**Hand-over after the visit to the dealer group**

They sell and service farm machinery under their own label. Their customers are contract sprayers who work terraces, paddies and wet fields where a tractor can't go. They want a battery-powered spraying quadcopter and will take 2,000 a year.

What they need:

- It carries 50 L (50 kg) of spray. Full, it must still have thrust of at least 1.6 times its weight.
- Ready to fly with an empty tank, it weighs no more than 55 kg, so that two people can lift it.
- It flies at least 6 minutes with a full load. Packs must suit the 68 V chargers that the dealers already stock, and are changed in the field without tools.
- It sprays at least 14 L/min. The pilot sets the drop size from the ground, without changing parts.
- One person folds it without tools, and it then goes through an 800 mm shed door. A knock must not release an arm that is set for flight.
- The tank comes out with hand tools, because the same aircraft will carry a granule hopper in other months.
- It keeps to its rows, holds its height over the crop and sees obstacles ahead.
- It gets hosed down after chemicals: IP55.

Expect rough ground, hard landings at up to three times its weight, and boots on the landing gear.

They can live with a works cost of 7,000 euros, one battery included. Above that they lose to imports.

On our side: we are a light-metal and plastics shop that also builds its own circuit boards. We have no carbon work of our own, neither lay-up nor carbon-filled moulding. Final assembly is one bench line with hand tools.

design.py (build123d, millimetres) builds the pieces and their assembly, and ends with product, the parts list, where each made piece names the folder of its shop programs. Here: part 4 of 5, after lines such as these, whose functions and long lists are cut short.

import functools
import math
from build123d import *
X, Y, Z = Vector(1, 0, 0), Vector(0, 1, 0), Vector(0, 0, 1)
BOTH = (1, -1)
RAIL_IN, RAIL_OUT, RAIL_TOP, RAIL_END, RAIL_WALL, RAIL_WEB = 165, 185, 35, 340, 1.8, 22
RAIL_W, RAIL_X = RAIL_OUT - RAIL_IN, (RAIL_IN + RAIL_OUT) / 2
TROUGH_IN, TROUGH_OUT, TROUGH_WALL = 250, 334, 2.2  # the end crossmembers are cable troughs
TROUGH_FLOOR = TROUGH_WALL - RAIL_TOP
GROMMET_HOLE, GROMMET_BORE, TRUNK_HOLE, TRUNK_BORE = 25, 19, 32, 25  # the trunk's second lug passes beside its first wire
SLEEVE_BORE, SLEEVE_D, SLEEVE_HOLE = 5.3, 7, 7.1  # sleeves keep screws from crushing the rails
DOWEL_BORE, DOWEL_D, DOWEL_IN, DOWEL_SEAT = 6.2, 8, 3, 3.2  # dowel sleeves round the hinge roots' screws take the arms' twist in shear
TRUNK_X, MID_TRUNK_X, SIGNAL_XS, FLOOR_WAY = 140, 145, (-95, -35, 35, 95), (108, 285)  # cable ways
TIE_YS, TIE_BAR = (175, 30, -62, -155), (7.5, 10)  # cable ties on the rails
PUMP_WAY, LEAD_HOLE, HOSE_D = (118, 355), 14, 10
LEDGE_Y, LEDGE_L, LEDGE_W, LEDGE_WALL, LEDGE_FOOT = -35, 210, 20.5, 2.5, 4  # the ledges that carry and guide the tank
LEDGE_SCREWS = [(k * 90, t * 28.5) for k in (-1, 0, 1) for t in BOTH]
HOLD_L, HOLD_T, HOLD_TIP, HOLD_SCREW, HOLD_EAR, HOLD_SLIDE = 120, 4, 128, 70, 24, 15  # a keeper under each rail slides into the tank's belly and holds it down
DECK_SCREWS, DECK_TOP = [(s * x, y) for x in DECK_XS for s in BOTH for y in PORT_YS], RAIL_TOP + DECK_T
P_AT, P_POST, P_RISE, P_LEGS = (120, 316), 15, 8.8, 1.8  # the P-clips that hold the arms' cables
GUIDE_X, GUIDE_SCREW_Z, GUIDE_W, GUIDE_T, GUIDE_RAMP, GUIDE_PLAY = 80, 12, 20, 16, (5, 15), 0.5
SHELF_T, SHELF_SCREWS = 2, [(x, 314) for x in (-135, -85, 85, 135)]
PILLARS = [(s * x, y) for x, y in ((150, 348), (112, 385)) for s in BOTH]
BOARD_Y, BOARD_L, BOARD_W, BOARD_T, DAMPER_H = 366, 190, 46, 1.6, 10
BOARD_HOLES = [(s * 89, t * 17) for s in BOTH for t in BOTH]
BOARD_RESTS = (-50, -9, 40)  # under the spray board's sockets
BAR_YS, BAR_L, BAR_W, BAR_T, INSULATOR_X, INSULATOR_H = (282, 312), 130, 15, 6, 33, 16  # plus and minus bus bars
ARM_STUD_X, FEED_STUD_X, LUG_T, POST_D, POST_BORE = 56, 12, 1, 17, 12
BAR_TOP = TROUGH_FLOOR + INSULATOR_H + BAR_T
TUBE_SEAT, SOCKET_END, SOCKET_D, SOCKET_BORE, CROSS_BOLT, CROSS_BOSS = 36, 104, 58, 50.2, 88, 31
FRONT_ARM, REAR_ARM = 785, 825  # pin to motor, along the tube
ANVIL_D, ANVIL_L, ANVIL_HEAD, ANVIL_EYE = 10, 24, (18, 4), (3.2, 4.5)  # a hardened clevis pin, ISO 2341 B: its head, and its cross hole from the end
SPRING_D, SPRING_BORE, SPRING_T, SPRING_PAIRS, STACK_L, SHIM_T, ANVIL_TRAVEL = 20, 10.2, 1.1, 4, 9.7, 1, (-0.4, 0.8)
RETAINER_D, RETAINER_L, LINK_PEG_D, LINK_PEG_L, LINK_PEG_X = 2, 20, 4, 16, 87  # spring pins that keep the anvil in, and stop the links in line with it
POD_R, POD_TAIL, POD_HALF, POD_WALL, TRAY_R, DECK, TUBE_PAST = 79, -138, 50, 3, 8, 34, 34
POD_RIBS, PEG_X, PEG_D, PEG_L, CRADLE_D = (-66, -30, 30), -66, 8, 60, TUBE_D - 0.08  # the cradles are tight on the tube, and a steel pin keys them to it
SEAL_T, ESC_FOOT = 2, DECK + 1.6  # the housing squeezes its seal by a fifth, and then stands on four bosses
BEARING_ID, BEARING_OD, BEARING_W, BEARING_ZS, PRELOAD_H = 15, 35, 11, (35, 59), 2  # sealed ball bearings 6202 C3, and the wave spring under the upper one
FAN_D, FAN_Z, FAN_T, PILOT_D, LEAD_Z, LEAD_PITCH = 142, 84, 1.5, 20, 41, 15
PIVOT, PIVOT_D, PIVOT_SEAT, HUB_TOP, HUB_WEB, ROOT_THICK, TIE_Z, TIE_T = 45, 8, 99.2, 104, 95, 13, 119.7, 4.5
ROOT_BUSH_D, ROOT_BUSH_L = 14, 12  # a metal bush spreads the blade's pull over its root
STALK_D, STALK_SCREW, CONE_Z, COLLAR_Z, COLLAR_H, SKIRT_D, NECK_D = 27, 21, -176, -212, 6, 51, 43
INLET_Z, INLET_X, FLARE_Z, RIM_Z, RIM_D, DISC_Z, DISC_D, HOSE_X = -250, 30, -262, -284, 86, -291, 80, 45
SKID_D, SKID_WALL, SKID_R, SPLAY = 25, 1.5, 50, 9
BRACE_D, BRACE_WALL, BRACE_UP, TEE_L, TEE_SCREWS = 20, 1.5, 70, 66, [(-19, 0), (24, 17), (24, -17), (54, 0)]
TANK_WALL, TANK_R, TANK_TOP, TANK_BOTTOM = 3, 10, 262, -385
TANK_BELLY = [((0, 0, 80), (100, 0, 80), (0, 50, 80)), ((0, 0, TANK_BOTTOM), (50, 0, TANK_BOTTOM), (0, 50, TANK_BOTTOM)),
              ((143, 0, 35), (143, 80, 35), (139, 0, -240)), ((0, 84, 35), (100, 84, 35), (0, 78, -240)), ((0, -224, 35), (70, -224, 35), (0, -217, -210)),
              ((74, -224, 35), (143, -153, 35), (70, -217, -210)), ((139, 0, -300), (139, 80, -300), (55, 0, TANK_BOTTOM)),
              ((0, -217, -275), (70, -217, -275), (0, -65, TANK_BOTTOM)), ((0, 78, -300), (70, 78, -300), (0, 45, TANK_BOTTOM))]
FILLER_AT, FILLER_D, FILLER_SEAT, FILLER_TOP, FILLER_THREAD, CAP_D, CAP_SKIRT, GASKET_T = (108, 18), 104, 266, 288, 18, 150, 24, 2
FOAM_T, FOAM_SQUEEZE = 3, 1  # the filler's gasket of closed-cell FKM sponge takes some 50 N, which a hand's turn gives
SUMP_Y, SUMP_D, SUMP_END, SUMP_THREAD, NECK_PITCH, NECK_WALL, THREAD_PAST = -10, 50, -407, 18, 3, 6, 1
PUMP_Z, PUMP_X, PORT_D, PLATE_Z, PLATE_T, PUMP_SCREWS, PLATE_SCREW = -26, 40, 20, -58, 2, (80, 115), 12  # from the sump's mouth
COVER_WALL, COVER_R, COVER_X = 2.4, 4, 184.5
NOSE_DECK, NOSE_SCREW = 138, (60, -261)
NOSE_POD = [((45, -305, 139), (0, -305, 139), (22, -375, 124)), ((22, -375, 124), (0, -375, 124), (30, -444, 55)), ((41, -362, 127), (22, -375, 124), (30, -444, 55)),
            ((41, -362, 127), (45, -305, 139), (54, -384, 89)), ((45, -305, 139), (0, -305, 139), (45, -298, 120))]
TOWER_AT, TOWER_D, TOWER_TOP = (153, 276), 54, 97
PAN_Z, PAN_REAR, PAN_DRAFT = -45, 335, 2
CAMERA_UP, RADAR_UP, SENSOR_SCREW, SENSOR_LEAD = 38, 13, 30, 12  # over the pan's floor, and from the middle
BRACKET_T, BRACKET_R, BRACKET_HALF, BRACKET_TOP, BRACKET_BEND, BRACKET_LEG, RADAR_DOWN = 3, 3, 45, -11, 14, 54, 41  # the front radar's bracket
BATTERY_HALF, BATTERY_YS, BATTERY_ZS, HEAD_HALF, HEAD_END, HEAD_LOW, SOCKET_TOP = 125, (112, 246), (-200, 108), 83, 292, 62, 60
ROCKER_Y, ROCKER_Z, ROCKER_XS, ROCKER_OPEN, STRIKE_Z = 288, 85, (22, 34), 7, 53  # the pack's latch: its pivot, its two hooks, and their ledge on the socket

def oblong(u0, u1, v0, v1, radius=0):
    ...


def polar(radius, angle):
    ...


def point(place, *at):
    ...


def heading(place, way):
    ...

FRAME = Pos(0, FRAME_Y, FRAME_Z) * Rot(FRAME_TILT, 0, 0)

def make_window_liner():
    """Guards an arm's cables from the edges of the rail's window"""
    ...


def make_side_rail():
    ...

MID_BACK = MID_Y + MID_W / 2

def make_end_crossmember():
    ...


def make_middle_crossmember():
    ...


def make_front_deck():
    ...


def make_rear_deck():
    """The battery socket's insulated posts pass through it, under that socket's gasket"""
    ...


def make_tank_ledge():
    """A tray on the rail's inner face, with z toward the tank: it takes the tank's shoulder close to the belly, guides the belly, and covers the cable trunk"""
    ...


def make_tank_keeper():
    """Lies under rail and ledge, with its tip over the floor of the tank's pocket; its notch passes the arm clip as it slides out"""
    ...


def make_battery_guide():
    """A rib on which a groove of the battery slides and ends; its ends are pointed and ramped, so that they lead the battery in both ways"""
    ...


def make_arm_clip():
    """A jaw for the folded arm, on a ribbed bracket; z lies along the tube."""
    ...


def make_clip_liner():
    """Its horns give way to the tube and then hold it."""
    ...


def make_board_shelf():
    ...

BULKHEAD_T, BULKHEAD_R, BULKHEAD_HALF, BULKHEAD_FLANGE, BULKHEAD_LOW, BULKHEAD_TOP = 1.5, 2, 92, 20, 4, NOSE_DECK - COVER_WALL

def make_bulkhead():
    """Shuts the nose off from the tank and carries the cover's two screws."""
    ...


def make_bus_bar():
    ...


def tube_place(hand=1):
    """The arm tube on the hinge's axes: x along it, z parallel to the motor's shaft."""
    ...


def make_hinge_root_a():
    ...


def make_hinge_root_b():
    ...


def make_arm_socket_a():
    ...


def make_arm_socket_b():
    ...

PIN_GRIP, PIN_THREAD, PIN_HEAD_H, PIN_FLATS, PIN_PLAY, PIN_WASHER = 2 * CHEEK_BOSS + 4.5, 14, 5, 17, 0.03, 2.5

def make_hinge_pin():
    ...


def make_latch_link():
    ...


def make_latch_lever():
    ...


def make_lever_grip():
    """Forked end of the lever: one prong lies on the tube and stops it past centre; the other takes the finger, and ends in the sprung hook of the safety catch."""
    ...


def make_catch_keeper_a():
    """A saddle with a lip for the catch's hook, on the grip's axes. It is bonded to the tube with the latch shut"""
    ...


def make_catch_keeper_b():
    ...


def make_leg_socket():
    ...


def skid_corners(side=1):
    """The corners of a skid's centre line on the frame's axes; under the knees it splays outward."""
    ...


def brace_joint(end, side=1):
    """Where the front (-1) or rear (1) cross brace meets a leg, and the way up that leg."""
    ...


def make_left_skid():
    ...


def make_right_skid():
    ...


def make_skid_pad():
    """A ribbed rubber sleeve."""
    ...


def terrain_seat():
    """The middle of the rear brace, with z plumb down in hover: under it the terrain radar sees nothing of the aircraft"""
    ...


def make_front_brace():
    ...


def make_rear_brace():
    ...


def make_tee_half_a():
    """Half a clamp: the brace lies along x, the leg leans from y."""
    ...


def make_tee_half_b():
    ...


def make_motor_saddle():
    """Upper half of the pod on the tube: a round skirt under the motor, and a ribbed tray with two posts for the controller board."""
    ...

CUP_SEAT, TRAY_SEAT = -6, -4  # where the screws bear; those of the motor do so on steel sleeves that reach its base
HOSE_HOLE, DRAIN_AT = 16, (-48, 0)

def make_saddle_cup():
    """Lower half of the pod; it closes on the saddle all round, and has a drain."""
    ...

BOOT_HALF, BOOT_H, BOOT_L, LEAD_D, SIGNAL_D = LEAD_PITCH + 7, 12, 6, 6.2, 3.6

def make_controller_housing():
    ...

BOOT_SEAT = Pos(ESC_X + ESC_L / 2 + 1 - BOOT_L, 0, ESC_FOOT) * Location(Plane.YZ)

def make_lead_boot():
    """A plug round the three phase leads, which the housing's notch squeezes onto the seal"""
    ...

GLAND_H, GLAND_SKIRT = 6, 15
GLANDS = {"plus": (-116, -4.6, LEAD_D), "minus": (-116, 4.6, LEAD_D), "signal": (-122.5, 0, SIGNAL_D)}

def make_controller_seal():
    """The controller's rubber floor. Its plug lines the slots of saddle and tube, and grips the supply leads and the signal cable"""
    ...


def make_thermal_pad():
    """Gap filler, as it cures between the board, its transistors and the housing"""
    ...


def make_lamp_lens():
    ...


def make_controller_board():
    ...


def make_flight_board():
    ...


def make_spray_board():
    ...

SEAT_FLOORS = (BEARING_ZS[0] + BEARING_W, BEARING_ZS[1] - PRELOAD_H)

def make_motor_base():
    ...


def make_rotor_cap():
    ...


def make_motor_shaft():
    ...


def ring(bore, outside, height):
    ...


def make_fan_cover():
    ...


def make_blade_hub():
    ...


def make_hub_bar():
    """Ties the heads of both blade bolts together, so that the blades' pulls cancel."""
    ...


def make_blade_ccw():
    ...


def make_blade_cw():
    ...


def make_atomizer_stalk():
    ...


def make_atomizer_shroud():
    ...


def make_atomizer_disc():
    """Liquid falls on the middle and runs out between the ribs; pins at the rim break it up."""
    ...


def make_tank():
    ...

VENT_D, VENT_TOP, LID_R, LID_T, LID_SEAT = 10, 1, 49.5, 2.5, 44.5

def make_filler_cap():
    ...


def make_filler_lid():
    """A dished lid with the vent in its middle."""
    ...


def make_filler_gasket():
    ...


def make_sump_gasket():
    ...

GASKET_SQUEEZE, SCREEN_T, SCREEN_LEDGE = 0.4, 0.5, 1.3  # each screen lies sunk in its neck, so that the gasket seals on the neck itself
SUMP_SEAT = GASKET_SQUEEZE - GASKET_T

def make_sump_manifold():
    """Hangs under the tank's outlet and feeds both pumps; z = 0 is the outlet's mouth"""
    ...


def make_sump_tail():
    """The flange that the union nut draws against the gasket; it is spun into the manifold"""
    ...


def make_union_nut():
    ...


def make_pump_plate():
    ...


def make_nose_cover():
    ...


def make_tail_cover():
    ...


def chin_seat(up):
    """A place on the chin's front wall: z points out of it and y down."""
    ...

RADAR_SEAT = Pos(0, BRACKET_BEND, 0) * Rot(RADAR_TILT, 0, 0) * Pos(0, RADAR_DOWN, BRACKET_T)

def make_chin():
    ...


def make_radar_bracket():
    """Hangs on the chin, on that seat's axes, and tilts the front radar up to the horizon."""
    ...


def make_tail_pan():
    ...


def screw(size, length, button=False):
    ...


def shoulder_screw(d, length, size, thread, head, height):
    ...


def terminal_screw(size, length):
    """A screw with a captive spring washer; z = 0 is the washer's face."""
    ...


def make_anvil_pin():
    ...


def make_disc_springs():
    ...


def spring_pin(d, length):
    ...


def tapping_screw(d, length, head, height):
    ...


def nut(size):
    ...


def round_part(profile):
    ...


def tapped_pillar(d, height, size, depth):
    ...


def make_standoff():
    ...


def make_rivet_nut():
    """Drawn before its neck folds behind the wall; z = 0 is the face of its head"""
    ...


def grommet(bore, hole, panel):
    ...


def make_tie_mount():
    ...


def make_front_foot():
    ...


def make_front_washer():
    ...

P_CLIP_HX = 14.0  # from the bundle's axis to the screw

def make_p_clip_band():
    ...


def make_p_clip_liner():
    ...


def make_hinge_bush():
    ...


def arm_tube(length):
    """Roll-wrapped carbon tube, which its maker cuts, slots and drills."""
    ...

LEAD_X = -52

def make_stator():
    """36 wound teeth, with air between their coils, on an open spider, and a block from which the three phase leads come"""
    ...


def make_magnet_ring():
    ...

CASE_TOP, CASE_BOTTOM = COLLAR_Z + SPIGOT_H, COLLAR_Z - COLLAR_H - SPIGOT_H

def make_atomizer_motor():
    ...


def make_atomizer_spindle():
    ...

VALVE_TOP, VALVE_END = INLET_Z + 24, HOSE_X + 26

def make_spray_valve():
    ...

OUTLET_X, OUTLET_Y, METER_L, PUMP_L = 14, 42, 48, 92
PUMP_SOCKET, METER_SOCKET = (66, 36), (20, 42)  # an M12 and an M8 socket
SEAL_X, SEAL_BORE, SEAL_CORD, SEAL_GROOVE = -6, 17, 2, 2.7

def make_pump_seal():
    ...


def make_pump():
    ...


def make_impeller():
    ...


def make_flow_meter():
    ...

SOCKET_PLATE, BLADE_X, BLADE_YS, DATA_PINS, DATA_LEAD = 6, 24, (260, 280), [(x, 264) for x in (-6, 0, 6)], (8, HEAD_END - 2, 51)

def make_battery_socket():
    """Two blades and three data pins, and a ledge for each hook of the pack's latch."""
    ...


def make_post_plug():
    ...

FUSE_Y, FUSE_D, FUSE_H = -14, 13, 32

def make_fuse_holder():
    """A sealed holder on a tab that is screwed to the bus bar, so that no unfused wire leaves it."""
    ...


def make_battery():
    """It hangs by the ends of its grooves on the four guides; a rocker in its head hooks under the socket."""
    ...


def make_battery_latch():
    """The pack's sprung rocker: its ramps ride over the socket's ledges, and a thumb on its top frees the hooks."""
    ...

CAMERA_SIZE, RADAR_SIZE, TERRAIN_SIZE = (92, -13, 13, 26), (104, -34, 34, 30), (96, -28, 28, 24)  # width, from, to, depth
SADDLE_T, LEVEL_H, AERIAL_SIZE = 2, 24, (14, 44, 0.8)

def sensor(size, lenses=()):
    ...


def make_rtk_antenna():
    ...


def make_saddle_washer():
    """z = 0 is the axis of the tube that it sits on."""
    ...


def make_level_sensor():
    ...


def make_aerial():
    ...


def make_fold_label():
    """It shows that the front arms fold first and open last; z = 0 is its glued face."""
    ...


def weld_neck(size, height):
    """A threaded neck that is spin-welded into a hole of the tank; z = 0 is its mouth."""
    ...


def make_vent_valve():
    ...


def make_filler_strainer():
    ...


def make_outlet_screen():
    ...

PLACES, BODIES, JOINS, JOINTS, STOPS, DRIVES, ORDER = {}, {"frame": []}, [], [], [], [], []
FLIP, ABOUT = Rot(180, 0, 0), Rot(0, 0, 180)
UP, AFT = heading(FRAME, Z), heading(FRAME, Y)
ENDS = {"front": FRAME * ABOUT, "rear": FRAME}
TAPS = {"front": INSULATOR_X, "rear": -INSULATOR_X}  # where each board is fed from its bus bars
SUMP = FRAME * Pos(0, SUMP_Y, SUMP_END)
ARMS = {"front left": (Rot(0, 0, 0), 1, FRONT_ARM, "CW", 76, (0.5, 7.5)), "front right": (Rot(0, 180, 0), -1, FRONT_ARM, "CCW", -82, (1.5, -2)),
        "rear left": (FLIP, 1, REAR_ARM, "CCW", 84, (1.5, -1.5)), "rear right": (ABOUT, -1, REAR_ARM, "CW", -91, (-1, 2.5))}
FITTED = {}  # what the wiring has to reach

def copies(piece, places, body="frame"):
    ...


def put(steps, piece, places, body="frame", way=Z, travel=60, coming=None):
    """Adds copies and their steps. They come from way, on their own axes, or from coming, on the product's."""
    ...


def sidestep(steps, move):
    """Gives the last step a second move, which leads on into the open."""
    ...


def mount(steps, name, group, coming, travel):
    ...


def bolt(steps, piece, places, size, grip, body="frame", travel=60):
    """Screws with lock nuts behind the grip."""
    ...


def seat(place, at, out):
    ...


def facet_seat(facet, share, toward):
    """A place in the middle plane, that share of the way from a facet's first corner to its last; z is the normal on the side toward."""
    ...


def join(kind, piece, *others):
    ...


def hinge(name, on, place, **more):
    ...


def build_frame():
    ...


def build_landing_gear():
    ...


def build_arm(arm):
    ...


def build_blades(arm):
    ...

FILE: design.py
def build_electrics():
    for end, place in ENDS.items():
        shelf = put(ORDER, "Board shelf", place * Pos(0, 0, -RAIL_TOP - SHELF_T), way=-Z)
        bolt(ORDER, "Button screw M4x12", [place * Pos(x, y, -RAIL_TOP - SHELF_T) * FLIP for x, y in SHELF_SCREWS], 4, SHELF_T + TROUGH_WALL)
        put(ORDER, "Clip post", [place * Pos(s * P_AT[0], P_AT[1], TROUGH_FLOOR) for s in BOTH], travel=90)
        put(ORDER, "Button screw M5x10", [place * Pos(s * P_AT[0], P_AT[1], -RAIL_TOP - SHELF_T) * FLIP for s in BOTH])
        feet = [place * Pos(s * INSULATOR_X, y, 0) for s in BOTH for y in BAR_YS]
        put(ORDER, "Insulator", [foot * Pos(0, 0, TROUGH_FLOOR) for foot in feet], travel=90)
        put(ORDER, "Button screw M4x8", [foot * Pos(0, 0, -RAIL_TOP) * FLIP for foot in feet])
        FITTED[end, "bars"] = put(ORDER, "Bus bar", [place * Pos(0, y, BAR_TOP - BAR_T) for y in BAR_YS])
        put(ORDER, "Terminal screw M4x12", [place * Pos(-TAPS[end], y, BAR_TOP) for y in BAR_YS])
        tap = place * Pos(TAPS[end], BAR_YS[0], BAR_TOP)
        FITTED[end, "fuse"] = put(ORDER, "Flight fuse" if end == "front" else "Spray fuse", tap), tap
        put(ORDER, "Terminal screw M4x12", tap * Pos(0, 0, LUG_T))
        corners = [place * Pos(x, BOARD_Y + y, -RAIL_TOP) for x, y in BOARD_HOLES]
        put(ORDER, "Board damper", corners)
        if end == "rear":
            join("glue", shelf, *put(ORDER, "Board post", [place * Pos(x, BOARD_Y + 4, -RAIL_TOP) for x in BOARD_RESTS]))
        put(ORDER, "Button screw M3x5", [corner * Pos(0, 0, -SHELF_T) * FLIP for corner in corners])
        FITTED[end, "board"] = put(ORDER, "Flight board" if end == "front" else "Spray board", place * Pos(0, BOARD_Y, DAMPER_H - RAIL_TOP))
        put(ORDER, "Button screw M3x5", [corner * Pos(0, 0, DAMPER_H + BOARD_T) for corner in corners])
    steps = []
    bulkhead = put(steps, "Bulkhead", FRAME * Pos(0, -TROUGH_IN, 0))
    join("press", bulkhead, *put(steps, "Clinch nut", [FRAME * Pos(s * NOSE_SCREW[0], NOSE_SCREW[1], BULKHEAD_TOP - BULKHEAD_T) * FLIP for s in BOTH], travel=20))
    mount(ORDER, "bulkhead", steps, AFT, 30)
    bolt(ORDER, "Button screw M4x12", [seat(FRAME, (s * GUIDE_X, BULKHEAD_T - TROUGH_IN, GUIDE_SCREW_Z), Y) for s in BOTH], 4, BULKHEAD_T + TROUGH_WALL)
    sidestep(ORDER, UP * 140 - AFT * 30)
    for end, place in ENDS.items():  # trunk and supply leads are laid by now
        put(ORDER, "Terminal screw M6x10", [place * Pos(-math.copysign(FEED_STUD_X, TAPS[end]), y, BAR_TOP + LUG_T) for y in BAR_YS])
        put(ORDER, "Terminal screw M4x12", place * Pos(TAPS[end], BAR_YS[1], BAR_TOP + LUG_T))
    for s in BOTH:
        ledge = FRAME * Location(Plane((s * RAIL_IN, LEDGE_Y, 0), x_dir=Y, z_dir=X * -s))
        put(ORDER, "Tank ledge", ledge)
        put(ORDER, "Button screw M4x30", [ledge * Pos(x, y, LEDGE_FOOT) for x, y in LEDGE_SCREWS])
        sidestep(ORDER, UP * 140)
        put(ORDER, "Nut M4", [ledge * Pos(x, y, -RAIL_W) * FLIP for x, y in LEDGE_SCREWS], travel=12)


def build_decks():
    """They go on when the arms are wired and the bus bars coated, each on a bead of sealant"""
    for end, place in ENDS.items():
        put(ORDER, end.capitalize() + " deck", place * Pos(0, 0, RAIL_TOP), travel=20)
        sidestep(ORDER, heading(place, Y) * 120)
        put(ORDER, "Button screw M5x10", [place * Pos(x, y, DECK_TOP) for x, y in DECK_SCREWS[4 * (end == "rear"):]], travel=30)
    FITTED["socket"] = put(ORDER, "Battery socket", FRAME)
    put(ORDER, "Button screw M5x16", [FRAME * Pos(x, y, DECK_TOP + SOCKET_PLATE) for x, y in DECK_SCREWS[:4]])
    put(ORDER, "Terminal screw M6x10", [FRAME * Pos(-FEED_STUD_X, y, BAR_TOP + 3) for y in BAR_YS], travel=110)
    join("press", FITTED["socket"], *put(ORDER, "Post plug", [FRAME * Pos(-FEED_STUD_X, y, z) for y, z in zip(BAR_YS, (SOCKET_TOP, DECK_TOP + SOCKET_PLATE))]))


def build_covers():
    steps, front = [], ENDS["front"]
    low, high, radar = front * chin_seat(RADAR_UP), front * chin_seat(CAMERA_UP), []
    join("snap", put(steps, "Chin", front), put(steps, "Lead grommet", low * Pos(SENSOR_LEAD, 0, -COVER_WALL), travel=15))
    put(steps, "Camera", high)
    put(steps, "Button screw M4x8", [high * Pos(s * SENSOR_SCREW, 0, -COVER_WALL) * FLIP for s in BOTH], travel=20)
    put(radar, "Radar bracket", low)
    put(radar, "Front radar", low * RADAR_SEAT)
    put(radar, "Button screw M4x10", [low * RADAR_SEAT * Pos(s * SENSOR_SCREW, 0, -BRACKET_T) * FLIP for s in BOTH], travel=20)
    mount(steps, "front radar", radar, heading(low, Z), 60)
    put(steps, "Radar washer", [low * Pos(s * SENSOR_SCREW, 0, -COVER_WALL) * FLIP for s in BOTH], travel=20)
    bolt(steps, "Button screw M4x12", [low * Pos(s * SENSOR_SCREW, 0, BRACKET_T) for s in BOTH], 4, BRACKET_T + COVER_WALL + 1, travel=14)
    mount(ORDER, "chin", steps, -AFT, 110)
    steps = []
    join("snap", put(steps, "Tail pan", FRAME), *put(steps, "Grommet", [FRAME * Pos(s * PUMP_WAY[0], PUMP_WAY[1], PAN_Z) for s in BOTH], way=-Z, travel=15))
    mount(ORDER, "tail pan", steps, AFT, 110)
    for piece, place in (("Nose cover", front), ("Tail cover", FRAME)):
        steps, pillars = [], [place * Pos(x, y, RAIL_TOP) for x, y in PILLARS]
        cover = put(steps, piece, FRAME)
        join("press", cover, *put(steps, "Insert", [pillar * FLIP for pillar in pillars]))  # knurled, and melted in
        put(steps, "Standoff", pillars, way=-Z)
        if place is FRAME:
            towers = [FRAME * Pos(s * TOWER_AT[0], TOWER_AT[1], TOWER_TOP) for s in BOTH]
            put(steps, "RTK antenna", towers)
            put(steps, "Antenna nut", [tower * Pos(0, 0, -COVER_WALL) * FLIP for tower in towers], travel=80)
        else:
            join("glue", cover, put(steps, "Aerial", facet_seat(NOSE_POD[0], 0.45, -Z) * Pos(0, 0, COVER_WALL), travel=150))
        mount(ORDER, piece.lower(), steps, UP, 200)
        put(ORDER, "Button screw M4x16", [place * Pos(x, y, PAN_Z) * FLIP for x, y in PILLARS])
    put(ORDER, "Button screw M4x8", [FRAME * Pos(s * NOSE_SCREW[0], NOSE_SCREW[1], NOSE_DECK) for s in BOTH])


def build_tank():
    steps, pumps, neck = [], [], FRAME * Pos(*FILLER_AT, FILLER_TOP)
    tank = put(steps, "Tank", FRAME)
    join("weld", tank, put(steps, "Filler neck", neck), put(steps, "Outlet neck", SUMP * FLIP), put(steps, "Level sensor", facet_seat(TANK_BELLY[-1], 0.5, Y)))  # spun in
    put(steps, "Outlet screen", SUMP, way=-Z)
    tail = put(pumps, "Sump tail", SUMP)
    put(pumps, "Union nut", SUMP, way=-Z)
    join("weld", tail, put(pumps, "Sump manifold", SUMP, way=-Z))  # spun on
    put(pumps, "Sump gasket", SUMP * Pos(0, 0, SUMP_SEAT))
    put(pumps, "Pump plate", SUMP * Pos(0, 0, PLATE_Z - PLATE_T), way=-Z)
    put(pumps, "Tapping screw", [SUMP * Pos(s * PLATE_SCREW, 0, PLATE_Z - PLATE_T) * FLIP for s in BOTH])
    for side, turn in (("left", 0), ("right", 180)):
        place, name = SUMP * Pos(0, 0, PUMP_Z) * Rot(0, turn, 0) * Pos(PUMP_X, 0, 0), side + " pump"
        pump = copies("Pump", [place]) + copies("Impeller", [place], name)
        unit = [{"put": pump}]
        put(unit, "Pump seal", seat(place, (SEAL_X, 0, 0), -X), travel=15)
        mount(pumps, name, unit, heading(place, X), 110)
        FITTED[side, "pump"] = pump[0], put(pumps, "Flow meter", place * Pos(OUTLET_X, OUTLET_Y, 0) * Rot(-90, 0, 0)), place
        hinge(name, "frame", seat(place, (28, 0, 0), X))
        DRIVES.append({"joint": name, "by": pump, "rated": 0.12, "peak": 0.24, "speed": 48000})
    put(pumps, "Button screw M4x8", [SUMP * Pos(s * x, 0, PLATE_Z - PLATE_T) * FLIP for s in BOTH for x in PUMP_SCREWS])
    mount(steps, "pump set", pumps, -UP, 40)
    mount(ORDER, "tank", steps, UP, 650)
    JOINS.extend([tank, f"{piece}-{k}", "rests"] for piece in ("Side rail", "Tank ledge") for k in (1, 2))
    for s in BOTH:  # both keepers come off when the tank is changed for the hopper
        keeper = FRAME * Pos(s * RAIL_X, LEDGE_Y, -RAIL_TOP - HOLD_T) * Rot(0, 0, -90 * s)
        put(ORDER, "Tank keeper", keeper, way=Y, travel=HOLD_SLIDE)
        sidestep(ORDER, UP * -80)
        put(ORDER, "Keeper screw with locking patch", [keeper * Pos(t * HOLD_SCREW, 0, 0) * FLIP for t in BOTH], travel=30)
    put(ORDER, "Filler strainer", neck * Pos(0, 0, -SCREEN_T), travel=100)
    steps, lid = [], neck * Pos(0, 0, FOAM_T - FOAM_SQUEEZE)
    dish = put(steps, "Filler lid", lid, "cap")
    join("press", dish, put(steps, "Filler gasket", lid * Pos(0, 0, -FOAM_T), "cap", -Z))  # stretched on
    join("snap", dish, put(steps, "Vent valve", lid * Pos(0, 0, VENT_TOP), "cap"))
    join("weld", dish, put(steps, "Filler cap", lid, "cap"))  # ultrasonic
    mount(ORDER, "filler cap", steps, UP, 40)
    JOINTS.append({"name": "cap", "type": "screw", "pitch": NECK_PITCH, "on": "frame", "moves": "cap", "at": neck.position, "axis": UP, "range": [0, 1800], "comes_out": True})


def build_aircraft():
    build_frame()
    build_landing_gear()
    build_electrics()
    for arm in ARMS:
        build_arm(arm)
    build_decks()
    build_tank()
    build_covers()
    for arm in ARMS:
        build_blades(arm)
    pack = copies("Battery", [FRAME], "battery") + copies("Battery latch", [FRAME], "battery latch")
    ORDER.append({"put": pack, "from": list(UP), "travel": 480})
    JOINTS.append({"name": "battery", "type": "slide", "on": "frame", "moves": "battery", "at": point(FRAME, 0, sum(BATTERY_YS) / 2, 0), "axis": UP, "range": [0, 320], "comes_out": True,
                   "after": {"battery latch": ROCKER_OPEN}, "holds_by": "hand"})
    hinge("battery latch", "battery", seat(FRAME, (0, ROCKER_Y, ROCKER_Z), X), range=[0, ROCKER_OPEN], holds_by=pack)
    STOPS.append({"joint": "battery", "at": 0, "between": ["Battery-1", "Battery guide-1"]})


# ---------------------------------------------------------------- wiring and hoses

VOLTS, ROTOR_AMPS, PHASE_AMPS, SPRAY_AMPS, SOCKET_ROW = 68, 48, 61, 1.8, 13
ESC_PADS = {"VBAT": (-13.2, 8.5), "GND": (-13.2, -8.5), "U": (8.5, -LEAD_PITCH), "V": (8.5, 0), "W": (8.5, LEAD_PITCH)}
ESC_SIGNAL_X, ESC_NETS, BUS_NETS = -18.3, ["THROTTLE", "RETURN", "SPEED"], ["GND", "CANH", "CANL"]
SIDES = {"left": (1, "_L"), "right": (-1, "_R")}
REAR_NETS = {side: [f"{net}_REAR{tag}" for net in ESC_NETS] for side, (_, tag) in SIDES.items()}
TRUNK_NETS = [*REAR_NETS["right"], *REAR_NETS["left"], "CANH", "CANL"]
# The boards' sockets, from J1 on: kind, place along the board, nets.
FLIGHT_SOCKETS = {"supply": ("XH", 50, ["VBAT", "GND"]), "trunk": ("GH", 32, ["GND" if net.startswith("RETURN") else net for net in TRUNK_NETS]),
                  **{side + " rotor": ("GH", -74 * s, ["THROTTLE" + tag, "GND", "SPEED" + tag]) for side, (s, tag) in SIDES.items()},
                  "camera": ("GH side", -SENSOR_LEAD, ["VCAMERA", *BUS_NETS]), "radar": ("GH side", SENSOR_LEAD, ["VRADAR", *BUS_NETS]), "aerial": ("U.FL", -28, ["RF", "GND"])}
SPRAY_SOCKETS = {"supply": ("VH", -9, ["VBAT", "GND"]), "trunk": ("GH", 5, TRUNK_NETS), "radar": ("GH", -18.8, ["VRADAR", *BUS_NETS]),
                 "level": ("GH", 18, ["VLEVEL", "GND", "LEVEL"]), "battery": ("GH behind", 9, BUS_NETS),
                 **{f"{side} {name}": (kind, s * x, nets) for side, (s, tag) in SIDES.items() for name, kind, x, nets in (
                     ("meter", "PH", 28, ["VMETER" + tag, "GND", "FLOW" + tag]), ("pump", "XH", 39, ["VSPRAY" + tag, "GND", "PUMP" + tag]),
                     ("atomizer", "XH", 53, ["VSPRAY" + tag, "GND", "DISC" + tag, "VALVE" + tag]), ("rotor", "GH", 66, REAR_NETS[side]),
                     ("antenna", "GH", 77, ["VRTK" + tag, *BUS_NETS]))}}
SPARE_WAYS = {"level": 2, "battery": 3}  # empty ways key these housings, so that no lead fits a socket with other signals
SOCKETS = {"front": FLIGHT_SOCKETS, "rear": SPRAY_SOCKETS}
COLOURS = ("red", "black", "white", "yellow", "brown", "grey", "green", "blue")
PAST_BOLT = 12  # the wires pass an arm's cross bolt on the latch's side, and the hose on the other, where folding doesn't kink it


def socket(end, name):
    return {"board": FITTED[end, "board"], "ref": f"J{list(SOCKETS[end]).index(name) + 1}", "keyed": "label and length"}


def terminal(on, by, place, at, out, row=None, **more):
    return {"on": on, "by": by, "at": point(place, *at), "out": heading(place, out)} | ({"row": heading(place, row)} if row else {}) | more


def lugs(end, x, size, outs, tag=""):
    """Ring terminals on the plus and the minus bus bar."""
    return {tag + pole: terminal(bar, f"ring M{size}", ENDS[end], (x, y, BAR_TOP), out, Z) for pole, bar, y, out in zip(("plus", "minus"), FITTED[end, "bars"], BAR_YS, outs)}


def hold(place, at, along, **more):
    return {"at": point(place, *at), "along": heading(place, along)} | more


def led(place, *spots, side=1):
    return [point(place, side * x, y, z) for x, y, z in spots]


def cable(kind, d, start, end, nets, amps, far_nets=None):
    names = [a if a == b else f"{a}>{b}" for a, b in zip(nets, far_nets or nets)]
    return {"kind": kind, "d": d, "from": start, "to": end, "cores": [[net, str(k), str(k), COLOURS[k - 1], amps if k < 3 else 0.01] for k, net in enumerate(names, 1)]}


def through_hinge(arm, y, z):
    """From the rail's window round the pin, on the latch's side, and past the cross bolt."""
    hand = ARMS[arm][1]
    pin = FITTED[arm, "pin"]
    up = math.copysign(z, heading(pin, Z).Z * z)
    return [*led(pin, (-13, -31, up), (8, -22, up)), *led(pin * tube_place(hand), (40, y / 2, up), (CROSS_BOLT, y, up), (200, y / 2, up))]


def arm_harness(arm):
    end, side = arm.split()
    place, tip, board = ENDS[end], FITTED[arm, "tip"], FITTED[arm, "board"]
    s = SIDES[side][0] * (1 if end == "rear" else -1)
    ends = lugs(end, s * ARM_STUD_X, 5, [X * s] * 2) | {"rotor": socket(end, side + " rotor")}
    clip, outward = FITTED[arm, "clip"][1], -SIDES[side][0]
    holds = {"trough": hold(place, (s * P_AT[0], P_AT[1] - P_CLIP_HX, TROUGH_FLOOR + P_POST + P_RISE), X * s, by=clip, after=clip),
             "slot": hold(tip, (-117, 0, 8), Z)}
    way = [*led(place, (145, 292, -10), (170, 277, -7), side=s), *through_hinge(arm, -PAST_BOLT, -6), *led(tip, (-220, 0, -14))]
    trunk = ["trough", REAR_ARM + 20, *way, "tube", 52, "slot"] if end == "rear" else ["trough", FRONT_ARM + 89, *way, *led(tip, (-150, 0, -16)), "slot"]
    runs = [trunk, ["plus", 60, "trough"], ["minus", 56, "trough"], ["rotor", 122, *led(place, (82, 360, 8), (95, 333, 4), (95, 315, 0), side=s), "trough"]]
    for ref, (name, (x, y, _)) in zip(("J1", "J2", "J6"), GLANDS.items()):
        ends[ref] = {"board": board, "ref": ref, "after": FITTED[arm, "board screw"], "fitted_in_place": True}
        holds[name + " gland"] = hold(tip, (x, y, DECK + SEAL_T - GLAND_H / 2), Z, by=FITTED[arm, "seal"], after=FITTED[arm, "seal"])
        runs.append(["slot", 26, name + " gland", 23 if name == "signal" else 29, ref])
    cables = [cable("3x0.14 twisted cable", SIGNAL_D, "rotor", "J6", SOCKETS[end][side + " rotor"][2], 0.01, ESC_NETS)]
    if end == "rear":
        ends |= {"spray": socket(end, side + " atomizer"), "atomizer": terminal(FITTED[arm, "atomizer"], "lead", tip, (0, 0, CASE_TOP), Z)}
        holds["tube"] = hold(tip, (-160, 0, -14), X)
        runs += [["tube", 339, *led(tip, (PEG_X, -10 * outward, -8), (-25, -4 * outward, -4), (-2, 0, -28), (0, 0, -100)), "atomizer"],
                 ["spray", 142, *led(place, (66, 365, 16), (90, 335, 6), (92, 312, 4), side=s), "trough"]]
        cables.append(cable("4x0.34 cable", 5.2, "spray", "atomizer", SPRAY_SOCKETS[side + " atomizer"][2], SPRAY_AMPS))
    for name in ends.keys() & {"plus", "minus", "rotor", "spray"}:
        ends[name]["after"] = FITTED[arm, "pin copy"]
    return {"name": arm.capitalize() + " arm", "after": f"@{arm} cup", "ends": ends, "holds": holds, "runs": runs, "cables": cables,
            "wires": [["VBAT", "plus.1", "J1.1", "AWG8 silicone red", ROTOR_AMPS], ["GND", "minus.1", "J2.1", "AWG8 silicone black", ROTOR_AMPS]]}


def phase_lead(arm, phase):
    ends = {"motor": terminal(FITTED[arm, "stator"], "lead", FITTED[arm, "tip"], (LEAD_X, -ESC_PADS[phase][1], LEAD_Z), -X),
            "pad": {"board": FITTED[arm, "board"], "ref": f"J{list(ESC_PADS).index(phase) + 1}"}}
    return {"name": f"{arm.capitalize()} phase {phase}", "after": FITTED[arm, "board screw"], "ends": ends, "runs": [["motor", 58, *led(FITTED[arm, "tip"] * BOOT_SEAT, (-ESC_PADS[phase][1], LEAD_Z - ESC_FOOT, BOOT_L / 2)), "pad"]],
            "wires": [[phase, "motor.1", "pad.1", "AWG8 silicone black", PHASE_AMPS]]}


def along_rail(s, bundle, first, last):
    """The ties on a rail, and the run from the rear trough past battery and tank into the front one."""
    out, bar = TIE_BAR
    holds = {f"tie {k}": hold(FRAME, (s * (RAIL_IN - out - 1), y, bar - bundle / 2), -Y, tie=tie) for k, (y, tie) in enumerate(zip(TIE_YS, FITTED[s, "ties"]), 1)}
    bend = [(100, 268, 14), (128, 266, 6), (TRUNK_X, TROUGH_IN, 0)]
    return holds, [*first, *led(FRAME, *bend, side=s), "tie 1", 152, *led(FRAME, (MID_TRUNK_X, MID_BACK, 0), side=s), "tie 2", 92, "tie 3", 93, "tie 4", last[0],
                   *led(FRAME, *[(x, -y, z) for x, y, z in bend[::-1]], side=s), *last[1:]]


def power_trunk():
    holds, run = along_rail(1, 17, ["rear", 165], [182, "front"])
    ends, runs = {}, [run]
    for end, s in (("rear", 1), ("front", -1)):
        ends |= lugs(end, s * FEED_STUD_X, 6, [(X * s).rotate(Axis.Y, -s * 30)] * 2, end + " ")
        holds[end] = hold(ENDS[end], (s * 78, 280, 16), Vector(s * 2, -1, 0).normalized())
        runs += [[end + " plus", 66, end], [end + " minus", 74, end]]
    return {"name": "Power trunk", "after": "@bulkhead", "ends": ends, "holds": holds, "runs": runs,
            "wires": [["VBAT", "rear plus.1", "front plus.1", "AWG4 silicone red", 2 * ROTOR_AMPS], ["GND", "rear minus.1", "front minus.1", "AWG4 silicone black", 2 * ROTOR_AMPS]]}

def signal_trunk():
    inside = [(35, TROUGH_OUT, 6), (45, 305, 16)]
    holds, run = along_rail(-1, 5.2, ["spray", 320, *led(FRAME, (12, 362, 14), *inside, side=-1)], [325, *led(ENDS["front"], *inside[::-1], (33, 360, 12)), "flight"])
    return {"name": "Signal trunk", "after": "@bulkhead", "ends": {"spray": socket("rear", "trunk"), "flight": socket("front", "trunk")}, "holds": holds, "runs": [run],
            "cables": [cable("8x0.14 twisted-pair cable", 5.2, "spray", "flight", TRUNK_NETS, 0.01, FLIGHT_SOCKETS["trunk"][2])]}


def board_supply(name, end, way, wire, amps):
    """From the fuse on the plus bar, and from the minus bar, to a board."""
    (fuse, tap), x = FITTED[end, "fuse"], TAPS[end]
    ends = {"plus": terminal(fuse, "lead", tap, (0, FUSE_Y + FUSE_D / 2, FUSE_H - 8), Y), "minus": lugs(end, x, 4, [Y.rotate(Axis.X, 45)] * 2)["minus"], "board": socket(end, "supply")}
    way = led(ENDS[end], way, (x, TROUGH_OUT, 0))
    return {"name": name, "after": "@bulkhead", "ends": ends, "runs": [["board", length, *way, pole] for length, pole in ((125, "plus"), (80, "minus"))],
            "wires": [["VBAT", "plus.1", "board.1", wire + " silicone red", amps], ["GND", "minus.1", "board.2", wire + " silicone black", amps]]}


def sensor_lead(name, after, end, outlet, unit, length, way, amps):
    nets = SOCKETS[end][outlet][2]
    return {"name": name, "after": after, "ends": {"board": socket(end, outlet), "unit": unit}, "runs": [{"via": ["unit", length, *way, "board"], "cover": "twisted"}],
            "wires": [[net, f"board.{k}", f"unit.{k}", "AWG26 silicone " + colour, amps if k < 3 else 0.01] for k, (net, colour) in enumerate(zip(nets, COLOURS[4 - len(nets):]), 1)]}


def aerial_lead():
    unit = terminal("Aerial-1", "lead", PLACES["Aerial"][0], (0, AERIAL_SIZE[1] / 2, AERIAL_SIZE[2]), (Y + Z).normalized())
    return {"name": "Aerial", "after": "@chin", "ends": {"board": socket("front", "aerial") | {"exit": -AFT}, "unit": unit}, "runs": [["unit", 220, *led(FRAME, (10, -385, 50), (28, -400, -5)), "board"]],
            "cables": [{"kind": "coax 1.13", "d": 1.13, "from": "unit", "to": "board"}]}


def leg_tie(s, down, angle, bundle):
    """A tie on a rear leg, that far under its knee; the bundle lies inboard, turned aft by the angle."""
    up = brace_joint(1, s)[1]
    aft = up.cross(X).normalized()
    inboard, behind = polar((SKID_D + bundle) / 2, angle)
    return hold(FRAME, skid_corners(s)[-2] - up * down + up.cross(aft) * s * inboard + aft * behind, up, tie="Left skid-1" if s > 0 else "Right skid-1")


def spray_lines(side):
    s, arm = SIDES[side][0], "rear " + side
    (pump, meter, place), tip, valve = FITTED[side, "pump"], FITTED[arm, "tip"], FITTED[arm, "valve"]
    # The level sensor's cable goes up the left leg with the pump's, and the terrain radar's up the right one.
    if s > 0:
        outlet, unit, kind = "level", terminal("Level sensor-1", "M8 3", PLACES["Level sensor"][0], (0, 0, LEVEL_H), Z), ("3x0.14 cable", SIGNAL_D)
        branch, ties = ["unit", 155, "low"], {}
    else:
        outlet, unit, kind = "radar", terminal("Terrain radar-1", "lead", PLACES["Terrain radar"][0], (0.3 - TERRAIN_SIZE[0] / 2, 0, 6), -X), ("4x0.14 twisted-pair cable", 3.9)
        under = FRAME * terrain_seat()
        branch = ["unit", 85, *led(under, (-76, -15, 7), (-94, -12, -9)), "brace", 180, *led(FRAME, (150, 348, -282), side=s), "leg"]
        ties = {"brace": hold(under, (-112, 0, -BRACE_D / 2 - 2), -X, tie="Rear brace-1")}
    yield {"name": side.capitalize() + " pump", "after": "@tail pan",
           "ends": {"drive": socket("rear", side + " pump"), "input": socket("rear", side + " meter"), "pump": terminal(pump, "M12 4", place, (*PUMP_SOCKET, 0), Y),
                    "meter": terminal(meter, "M8 3", place, (OUTLET_X + METER_SOCKET[0], OUTLET_Y + METER_SOCKET[1], 0), Y), outlet: socket("rear", outlet), "unit": unit},
           "holds": {"low": hold(FRAME, (s * 100, 190, -425), Y), "leg": leg_tie(s, 60, 10, 10), "high": hold(FRAME, (s * 62, 380, 26), X * -s)} | ties,
           "runs": [["pump", 130, "low"], ["meter", 97, "low"], ["high", 49, "drive"], ["high", 59, "input"], ["high", 66, outlet], branch,
                    {"via": ["low", 330, *led(FRAME, (125, 275, -385), (158, 312, -270), side=s), "leg", 275, *led(FRAME, (132, 318, -100), (*PUMP_WAY, PAN_Z), (108, 364, 12), side=s), "high"], "cover": "braid"}],
           "cables": [cable("3x0.34 cable", 4.7, "drive", "pump", SPRAY_SOCKETS[side + " pump"][2], SPRAY_AMPS), cable("3x0.14 cable", SIGNAL_D, "input", "meter", SPRAY_SOCKETS[side + " meter"][2], 0.05),
                      cable(*kind, outlet, "unit", SPRAY_SOCKETS[outlet][2], 0.01 if s > 0 else 0.17)]}
    # The hose is drawn through the arm while its pod is open; its other end waits for the tank.
    yield {"name": side.capitalize() + " hose", "after": f"@{arm} cup",
           "ends": {"meter": terminal(meter, "fitting", place, (OUTLET_X, OUTLET_Y + METER_L, 0), Y, after="@tank"), "valve": terminal(valve, "fitting", tip, (HOSE_X, 0, VALVE_TOP), Z)},
           "holds": {"leg": leg_tie(s, 85, -45, HOSE_D) | {"after": "@tank"}, "cup": hold(tip, (HOSE_X, 0, POD_WALL / 2 - DECK), -Z, by=FITTED[arm, "grommet"])},
           "runs": [["meter", 410, *led(FRAME, (62, 170, -425), (120, 265, -360), (165, 297, -270), side=s), "leg", 1260, *led(FRAME, (122, 277, -110), (*FLOOR_WAY, -RAIL_TOP), (126, 280, 0), (165, 274, 8), side=s),
                     *through_hinge(arm, PAST_BOLT, 9), *led(tip, (-220, -6 * s, 12), (-112, -16 * s, 0), (PEG_X, -12 * s, 7), (0, -2 * s, 14), (32, 0, 2)), "cup", 198, "valve"]],
           "cables": [{"kind": "white PU hose 10x7", "d": HOSE_D, "from": "meter", "to": "valve"}]}
    yield {"name": side.capitalize() + " valve", "after": valve,
           "ends": {"driver": terminal(FITTED[arm, "atomizer"], "lead", tip * Rot(0, 0, 40), (SKIRT_D / 2 + 0.5, 0, COLLAR_Z - COLLAR_H / 2), X, Y),
                    "coil": terminal(valve, "solder", tip, (VALVE_END - 7, 0, INLET_Z + 9.5), Z, X)},
           "runs": [{"via": ["driver", 70, *led(tip, (45, 20, -214)), "coil"], "cover": "sleeve"}],
           "wires": [[net, f"driver.{k}", f"coil.{k}", "AWG24 silicone " + COLOURS[k - 1], 0.25] for k, net in enumerate(("COIL", "GND"), 1)]}
    antenna = terminal(f"RTK antenna-{1 if s > 0 else 2}", "lead", FRAME, (s * TOWER_AT[0], TOWER_AT[1], TOWER_TOP - 12), -Z, X)
    yield sensor_lead(side.capitalize() + " antenna", "@tail pan", "rear", side + " antenna", antenna, 215, led(FRAME, (140, 295, 55), (115, 335, 50), (90, 370, 20), side=s), 0.1)


def harnesses():
    low, high = (ENDS["front"] * chin_seat(up) for up in (RADAR_UP, CAMERA_UP))
    camera = terminal("Camera-1", "lead", high, (-SENSOR_LEAD, 0, 0), -Z, X)
    radar = terminal("Front radar-1", "lead", low * RADAR_SEAT, (SENSOR_LEAD, RADAR_SIZE[1] + 0.5, 9), -Y, X)
    pack = terminal(FITTED["socket"], "lead", FRAME, DATA_LEAD, Y, X)
    return [power_trunk(), signal_trunk(), board_supply("Spray supply", "rear", (-18, 360, 6), "AWG16", 4 * SPRAY_AMPS + 0.2),
            board_supply("Flight supply", "front", (44, 360, 4), "AWG22", 0.25), *map(arm_harness, ARMS), *[phase_lead(arm, phase) for arm in ARMS for phase in "UVW"],
            *spray_lines("left"), *spray_lines("right"), aerial_lead(), sensor_lead("Camera", "@chin", "front", "camera", camera, 42, [], 0.42),
            sensor_lead("Front radar", "@chin", "front", "radar", radar, 65, led(low, (SENSOR_LEAD, 0, 0)), 0.25),
            sensor_lead("Battery data", FITTED["socket"], "rear", "battery", pack, 135, led(FRAME, (12, 345, 48)), 0.01)]


# ---------------------------------------------------------------- the product

COARSE = {3: 0.5, 4: 0.7, 5: 0.8, 6: 1, 10: 1.5}
MOTOR = "frameless brushless outrunner motor 120 x 22, 36 slots, 42 poles, 55 rpm/V, 68 V 4000 W, 8000 W peak"
ATOMIZER = "sealed brushless atomizer motor with driver and valve output, 68 V 120 W, 15000 rpm"
PUMP = "impeller pump 12 L/min with magnetic coupling, brushless motor and driver, 68 V 120 W"
BATTERY = "lithium battery pack 18S 30 Ah 68 V, 450 A peak, with protection, fuse, thermistor, precharge, CAN gauge, sprung latch and power switch"


def thread(d, at, way, length, pitch=None, male=False):
    return {"male": male, "d": d, "pitch": pitch or COARSE[d], "from": list(at), "to": list(Vector(at) + way * length)}


def placed(name, piece):
    return [place * piece for place in PLACES[name]]


def flows():
    """From the tank through each pump and flow meter to its hose, and from the hose through the valve to the disc."""
    for side in SIDES:
        pump, tip = FITTED[side, "pump"][2], FITTED["rear " + side, "tip"]
        yield {"of": "water", "in": point(SUMP, 0, 0, 15), "out": point(pump, OUTLET_X, OUTLET_Y + METER_L - 3, 0), "bore": 6}
        yield {"of": "water", "in": point(tip, HOSE_X, 0, VALVE_TOP - 3), "out": point(tip, INLET_X - 7, 0, INLET_Z), "bore": 5}


def spinning(turns):
    moves = {arm + " rotor": turns * (360 if ARMS[arm][3] == "CCW" else -360) for arm in ARMS}
    return moves | {name: turns * 720 for name in ("rear left disc", "rear right disc", "left pump", "right pump")}


if __name__ == "__main__":
    build_aircraft()
    assembly = Compound(children=[
        *placed("Side rail", make_side_rail()),  # Side rail
        *placed("Window liner", make_window_liner()),  # Window liner
        *placed("End crossmember", make_end_crossmember()),  # End crossmember
        *placed("Middle crossmember", make_middle_crossmember()),  # Middle crossmember
        *placed("Front deck", make_front_deck()),  # Front deck
        *placed("Rear deck", make_rear_deck()),  # Rear deck
        *placed("Tank ledge", make_tank_ledge()),  # Tank ledge
        *placed("Tank keeper", make_tank_keeper()),  # Tank keeper
        *placed("Battery guide", make_battery_guide()),  # Battery guide
        *placed("Arm clip", make_arm_clip()),  # Arm clip
        *placed("Clip liner", make_clip_liner()),  # Clip liner
        *placed("Board shelf", make_board_shelf()),  # Board shelf
        *placed("Bulkhead", make_bulkhead()),  # Bulkhead
        *placed("Bus bar", make_bus_bar()),  # Bus bar
        *placed("Hinge root A", make_hinge_root_a()),  # Hinge root A
        *placed("Hinge root B", make_hinge_root_b()),  # Hinge root B
        *placed("Arm socket A", make_arm_socket_a()),  # Arm socket A
        *placed("Arm socket B", make_arm_socket_b()),  # Arm socket B
        *placed("Hinge pin", make_hinge_pin()),  # Hinge pin
        *placed("Latch link", make_latch_link()),  # Latch link
        *placed("Latch lever", make_latch_lever()),  # Latch lever
        *placed("Lever grip", make_lever_grip()),  # Lever grip
        *placed("Catch keeper A", make_catch_keeper_a()),  # Catch keeper A
        *placed("Catch keeper B", make_catch_keeper_b()),  # Catch keeper B
        *placed("Leg socket", make_leg_socket()),  # Leg socket
        *placed("Left skid", make_left_skid()),  # Left skid
        *placed("Right skid", make_right_skid()),  # Right skid
        *placed("Skid pad", make_skid_pad()),  # Skid pad
        *placed("Front brace", make_front_brace()),  # Front brace
        *placed("Rear brace", make_rear_brace()),  # Rear brace
        *placed("Tee half A", make_tee_half_a()),  # Tee half A
        *placed("Tee half B", make_tee_half_b()),  # Tee half B
        *placed("Motor saddle", make_motor_saddle()),  # Motor saddle
        *placed("Saddle cup", make_saddle_cup()),  # Saddle cup
        *placed("Controller housing", make_controller_housing()),  # Controller housing
        *placed("Lead boot", make_lead_boot()),  # Lead boot
        *placed("Controller seal", make_controller_seal()),  # Controller seal
        *placed("Lamp lens", make_lamp_lens()),  # Lamp lens
        *placed("Controller board", make_controller_board()),  # Controller board
        *placed("Flight board", make_flight_board()),  # Flight board
        *placed("Spray board", make_spray_board()),  # Spray board
        *placed("Motor base", make_motor_base()),  # Motor base
        *placed("Rotor cap", make_rotor_cap()),  # Rotor cap
        *placed("Motor shaft", make_motor_shaft()),  # Motor shaft
        *placed("Fan cover", make_fan_cover()),  # Fan cover
        *placed("Blade hub", make_blade_hub()),  # Blade hub
        *placed("Hub bar", make_hub_bar()),  # Hub bar
        *placed("Blade CW", make_blade_cw()),  # Blade CW
        *placed("Blade CCW", make_blade_ccw()),  # Blade CCW
        *placed("Atomizer stalk", make_atomizer_stalk()),  # Atomizer stalk
        *placed("Atomizer shroud", make_atomizer_shroud()),  # Atomizer shroud
        *placed("Atomizer disc", make_atomizer_disc()),  # Atomizer disc
        *placed("Tank", make_tank()),  # Tank
        *placed("Filler lid", make_filler_lid()),  # Filler lid
        *placed("Filler cap", make_filler_cap()),  # Filler cap
        *placed("Filler gasket", make_filler_gasket()),  # Filler gasket
        *placed("Sump gasket", make_sump_gasket()),  # Sump gasket
        *placed("Sump manifold", make_sump_manifold()),  # Sump manifold
        *placed("Sump tail", make_sump_tail()),  # Sump tail
        *placed("Union nut", make_union_nut()),  # Union nut
        *placed("Pump plate", make_pump_plate()),  # Pump plate
        *placed("Nose cover", make_nose_cover()),  # Nose cover
        *placed("Tail cover", make_tail_cover()),  # Tail cover
        *placed("Chin", make_chin()),  # Chin
        *placed("Radar bracket", make_radar_bracket()),  # Radar bracket
        *placed("Tail pan", make_tail_pan()),  # Tail pan
        *placed("Front arm tube", arm_tube(FRONT_ARM)),  # Front arm tube
        *placed("Rear arm tube", arm_tube(REAR_ARM)),  # Rear arm tube
        *placed("Stator", make_stator()),  # Stator
        *placed("Magnet ring", make_magnet_ring()),  # Magnet ring
        *placed("Bearing outer ring", ring(22, BEARING_OD, BEARING_W)),  # Bearing outer ring
        *placed("Bearing inner ring", ring(BEARING_ID, 21.4, BEARING_W)),  # Bearing inner ring
        *placed("Bearing spacer", ring(15.2, 19, BEARING_ZS[1] - SEAT_FLOORS[0])),  # Bearing spacer
        *placed("Preload washer", ring(28, BEARING_OD - 0.6, PRELOAD_H)),  # Preload washer
        *placed("Short sleeve", ring(SLEEVE_BORE, SLEEVE_D, RAIL_W)),  # Short sleeve
        *placed("Long sleeve", ring(SLEEVE_BORE, SLEEVE_D, 2 * RAIL_TOP)),  # Long sleeve
        *placed("Dowel sleeve", ring(DOWEL_BORE, DOWEL_D - 0.02, RAIL_W + DOWEL_IN)),  # Dowel sleeve
        *placed("Motor sleeve", ring(SLEEVE_BORE, SLEEVE_D, DECK - CUP_SEAT)),  # Motor sleeve
        *placed("Key pin", round_part([(0, 0), (PEG_D / 2, 0, -0.8), (PEG_D / 2, PEG_L, -0.8), (0, PEG_L)])),  # Key pin
        *placed("Board post", round_part([(0, 0), (6, 0), (6, 1.5), (3, 1.5), (3, DAMPER_H), (0, DAMPER_H)])),  # Board post
        *placed("Anvil pin", make_anvil_pin()),  # Anvil pin
        *placed("Disc springs", make_disc_springs()),  # Disc springs
        *placed("Shim ring", ring(ANVIL_D, 16, SHIM_T)),  # Shim ring
        *placed("Retaining pin", spring_pin(RETAINER_D, RETAINER_L)),  # Retaining pin
        *placed("Link stop pin", spring_pin(LINK_PEG_D, LINK_PEG_L)),  # Link stop pin
        *placed("Pin washer", ring(13, 24, PIN_WASHER)),  # Pin washer
        *placed("Clamp washer", ring(5.3, 10, 1)),  # Clamp washer
        *placed("Radar washer", ring(4.3, 12, 1)),  # Radar washer
        *placed("Front bumper", make_front_foot()),  # Front bumper
        *placed("Front bumper washer", make_front_washer()),  # Front bumper washer
        *placed("P-clip band", make_p_clip_band()),  # P-clip band
        *placed("P-clip liner", make_p_clip_liner()),  # P-clip liner
        *placed("Clip post", ring(5, 7.1, P_POST)),  # Clip post
        *placed("Pump seal", make_pump_seal()),  # Pump seal
        *placed("Shaft washer", ring(6.4, 18, 1.6)),  # Shaft washer
        *placed("Blade washer", ring(8.2, 26, 1)),  # Blade washer
        *placed("Wave washer", ring(8.4, 16, 0.5)),  # Wave washer
        *placed("Blade bolt", shoulder_screw(PIVOT_D, 25, 6, 11, 13, 5.5)),  # Blade bolt
        *placed("Latch pin", shoulder_screw(6, 30, 5, 9.5, 10, 4.5)),  # Latch pin
        *placed("Hinge bush", make_hinge_bush()),  # Hinge bush
        *placed("Root bush", ring(PIVOT_D + 0.06, ROOT_BUSH_D + 0.08, ROOT_BUSH_L)),  # Root bush
        *placed("Thermal pad", make_thermal_pad()),  # Thermal pad
        *placed("Atomizer motor", make_atomizer_motor()),  # Atomizer motor
        *placed("Atomizer spindle", make_atomizer_spindle()),  # Atomizer spindle
        *placed("Spray valve", make_spray_valve()),  # Spray valve
        *placed("Pump", make_pump()),  # Pump
        *placed("Impeller", make_impeller()),  # Impeller
        *placed("Flow meter", make_flow_meter()),  # Flow meter
        *placed("Filler neck", weld_neck(FILLER_D, FILLER_TOP - FILLER_SEAT)),  # Filler neck
        *placed("Outlet neck", weld_neck(SUMP_D, TANK_BOTTOM - SUMP_END)),  # Outlet neck
        *placed("Filler strainer", make_filler_strainer()),  # Filler strainer
        *placed("Outlet screen", make_outlet_screen()),  # Outlet screen
        *placed("Vent valve", make_vent_valve()),  # Vent valve
        *placed("Battery", make_battery()),  # Battery
        *placed("Battery latch", make_battery_latch()),  # Battery latch
        *placed("Battery socket", make_battery_socket()),  # Battery socket
        *placed("Post plug", make_post_plug()),  # Post plug
        *placed("Spray fuse", make_fuse_holder()),  # Spray fuse
        *placed("Flight fuse", make_fuse_holder()),  # Flight fuse
        *placed("Insulator", tapped_pillar(14, INSULATOR_H, 4, 7)),  # Insulator
        *placed("Board damper", tapped_pillar(8, DAMPER_H, 3, 4)),  # Board damper
        *placed("Tie mount", make_tie_mount()),  # Tie mount
        *placed("Hose grommet", grommet(HOSE_D, HOSE_HOLE - 0.2, POD_WALL)),  # Hose grommet
        *placed("Grommet", grommet(GROMMET_BORE, GROMMET_HOLE, TROUGH_WALL)),  # Grommet
        *placed("Trunk grommet", grommet(TRUNK_BORE, TRUNK_HOLE, TROUGH_WALL)),  # Trunk grommet
        *placed("Lead grommet", grommet(10, LEAD_HOLE, COVER_WALL)),  # Lead grommet
        *placed("RTK antenna", make_rtk_antenna()),  # RTK antenna
        *placed("Camera", sensor(CAMERA_SIZE, [(0, 20, 7), (-32, 15, 4), (32, 15, 4)])),  # Camera
        *placed("Front radar", sensor(RADAR_SIZE)),  # Front radar
        *placed("Terrain radar", sensor(TERRAIN_SIZE)),  # Terrain radar
        *placed("Saddle washer", make_saddle_washer()),  # Saddle washer
        *placed("Level sensor", make_level_sensor()),  # Level sensor
        *placed("Aerial", make_aerial()),  # Aerial
        *placed("Fold label", make_fold_label()),  # Fold label
        *placed("Standoff", make_standoff()),  # Standoff
        *placed("Insert", round_part(oblong(2, 2.5, -8, 0))),  # Insert
        *placed("Clinch nut", round_part([(2, -0.9), (2.7, -0.9), (2.7, 0), (3.95, 0), (3.95, 2), (2, 2)])),  # Clinch nut
        *placed("Rivet nut", make_rivet_nut()),  # Rivet nut
        *placed("Keeper screw with locking patch", screw(5, 16)),  # Keeper screw with locking patch
        *placed("Antenna nut", nut(12)),  # Antenna nut
        *placed("Tapping screw", tapping_screw(4.2, 13, 8, 3.5)),  # Tapping screw
        *placed("Board screw", tapping_screw(2.9, 9.5, 5.5, 2.4)),  # Board screw
        *placed("Terminal screw M4x12", terminal_screw(4, 12)),  # Terminal screw M4x12
        *placed("Terminal screw M5x10", terminal_screw(5, 10)),  # Terminal screw M5x10
        *placed("Terminal screw M6x10", terminal_screw(6, 10)),  # Terminal screw M6x10
        *placed("Button screw M3x5", screw(3, 5, button=True)),  # Button screw M3x5
        *placed("Button screw M3x8", screw(3, 8, button=True)),  # Button screw M3x8
        *placed("Button screw M4x8", screw(4, 8, button=True)),  # Button screw M4x8
        *placed("Button screw M4x10", screw(4, 10, button=True)),  # Button screw M4x10
        *placed("Button screw M4x12", screw(4, 12, button=True)),  # Button screw M4x12
        *placed("Button screw M4x16", screw(4, 16, button=True)),  # Button screw M4x16
        *placed("Button screw M4x25", screw(4, 25, button=True)),  # Button screw M4x25
        *placed("Button screw M4x30", screw(4, 30, button=True)),  # Button screw M4x30
        *placed("Button screw M5x8", screw(5, 8, button=True)),  # Button screw M5x8
        *placed("Button screw M5x10", screw(5, 10, button=True)),  # Button screw M5x10
        *placed("Button screw M5x16", screw(5, 16, button=True)),  # Button screw M5x16
        *placed("Button screw M5x30", screw(5, 30, button=True)),  # Button screw M5x30
        *placed("Button screw M6x12", screw(6, 12, button=True)),  # Button screw M6x12
        *placed("Button screw M6x20", screw(6, 20, button=True)),  # Button screw M6x20
        *placed("Screw M4x35", screw(4, 35)),  # Screw M4x35
        *placed("Screw M4x50", screw(4, 50)),  # Screw M4x50
        *placed("Screw M5x20", screw(5, 20)),  # Screw M5x20
        *placed("Screw M5x40", screw(5, 40)),  # Screw M5x40
        *placed("Screw M5x50", screw(5, 50)),  # Screw M5x50
        *placed("Screw M5x70", screw(5, 70)),  # Screw M5x70
        *placed("Screw M5x80", screw(5, 80)),  # Screw M5x80
        *placed("Screw M6x35", screw(6, 35)),  # Screw M6x35
        *placed("Screw M6x40", screw(6, 40)),  # Screw M6x40
        *placed("Nut M4", nut(4)),  # Nut M4
        *placed("Nut M5", nut(5)),  # Nut M5
        *placed("Nut M6", nut(6)),  # Nut M6
        *placed("Nut M10", nut(10)),  # Nut M10
    ])
    # Screws in tapped holes are set with thread locker, those on the bus bars and in the covers' inserts excepted; the keepers' have a nylon patch, which locks again
    product = {
        "name": "Agricultural spraying quadcopter, 50 L",
        "yearly": 2000,
        "pieces": {
            "Side rail": {"folder": "side_rail", "material": "aluminium 6061-T6", "finish": "#1c1c1e anodised aluminium"},
            "Window liner": {"folder": "window_liner", "material": "rubber EPDM", "finish": "black rubber"},
            "End crossmember": {"folder": "end_crossmember", "material": "aluminium 6061-T6", "finish": "#1c1c1e anodised aluminium"},
            "Middle crossmember": {"folder": "middle_crossmember", "material": "aluminium 6061-T6", "finish": "#1c1c1e anodised aluminium"},
            "Front deck": {"folder": "front_deck", "material": "aluminium 5052-H32", "finish": "#1c1c1e anodised aluminium"},
            "Rear deck": {"folder": "rear_deck", "material": "aluminium 5052-H32", "finish": "#1c1c1e anodised aluminium"},
            "Tank ledge": {"folder": "tank_ledge", "material": "PA6-GF30", "finish": "black plastic"},
            "Tank keeper": {"folder": "tank_keeper", "material": "aluminium 5052-H32", "finish": "#1c1c1e anodised aluminium"},
            "Battery guide": {"folder": "battery_guide", "material": "acetal (POM)", "finish": "black plastic"},
            "Arm clip": {"folder": "arm_clip", "material": "PA6-GF30", "finish": "black plastic"},
            "Clip liner": {"folder": "clip_liner", "material": "rubber EPDM", "finish": "black rubber"},
            "Board shelf": {"folder": "board_shelf", "material": "aluminium 5052-H32", "finish": "#1c1c1e anodised aluminium"},
            "Bulkhead": {"folder": "bulkhead", "material": "aluminium 5052-H32", "finish": "#1c1c1e anodised aluminium"},
            "Bus bar": {"folder": "bus_bar", "material": "copper", "finish": "tin"},
            "Hinge root A": {"folder": "hinge_root_a", "material": "aluminium A380", "finish": "black paint"},
            "Hinge root B": {"folder": "hinge_root_b", "material": "aluminium A380", "finish": "black paint"},
            "Arm socket A": {"folder": "arm_socket_a", "material": "aluminium A356", "finish": "black paint"},
            "Arm socket B": {"folder": "arm_socket_b", "material": "aluminium A356", "finish": "black paint"},
            "Hinge pin": {"folder": "hinge_pin", "material": "bolt steel 23MnB4", "finish": "nickel"},
            "Latch link": {"folder": "latch_link", "material": "stainless steel 304", "finish": "blackened steel"},
            "Latch lever": {"folder": "latch_lever", "material": "alloy steel 42CrMo4", "finish": "blackened steel"},
            "Lever grip": {"folder": "lever_grip", "material": "PA6-GF30", "finish": "black plastic"},
            "Catch keeper A": {"folder": "catch_keeper_a", "material": "PA6-GF30", "finish": "black plastic"},
            "Catch keeper B": {"folder": "catch_keeper_b", "material": "PA6-GF30", "finish": "black plastic"},
            "Leg socket": {"folder": "leg_socket", "material": "aluminium A380", "finish": "black paint"},
            "Left skid": {"folder": "left_skid", "material": "aluminium 6061-T6", "finish": "#1c1c1e anodised aluminium"},
            "Right skid": {"folder": "right_skid", "material": "aluminium 6061-T6", "finish": "#1c1c1e anodised aluminium"},
            "Skid pad": {"folder": "skid_pad", "material": "rubber EPDM", "finish": "black rubber"},
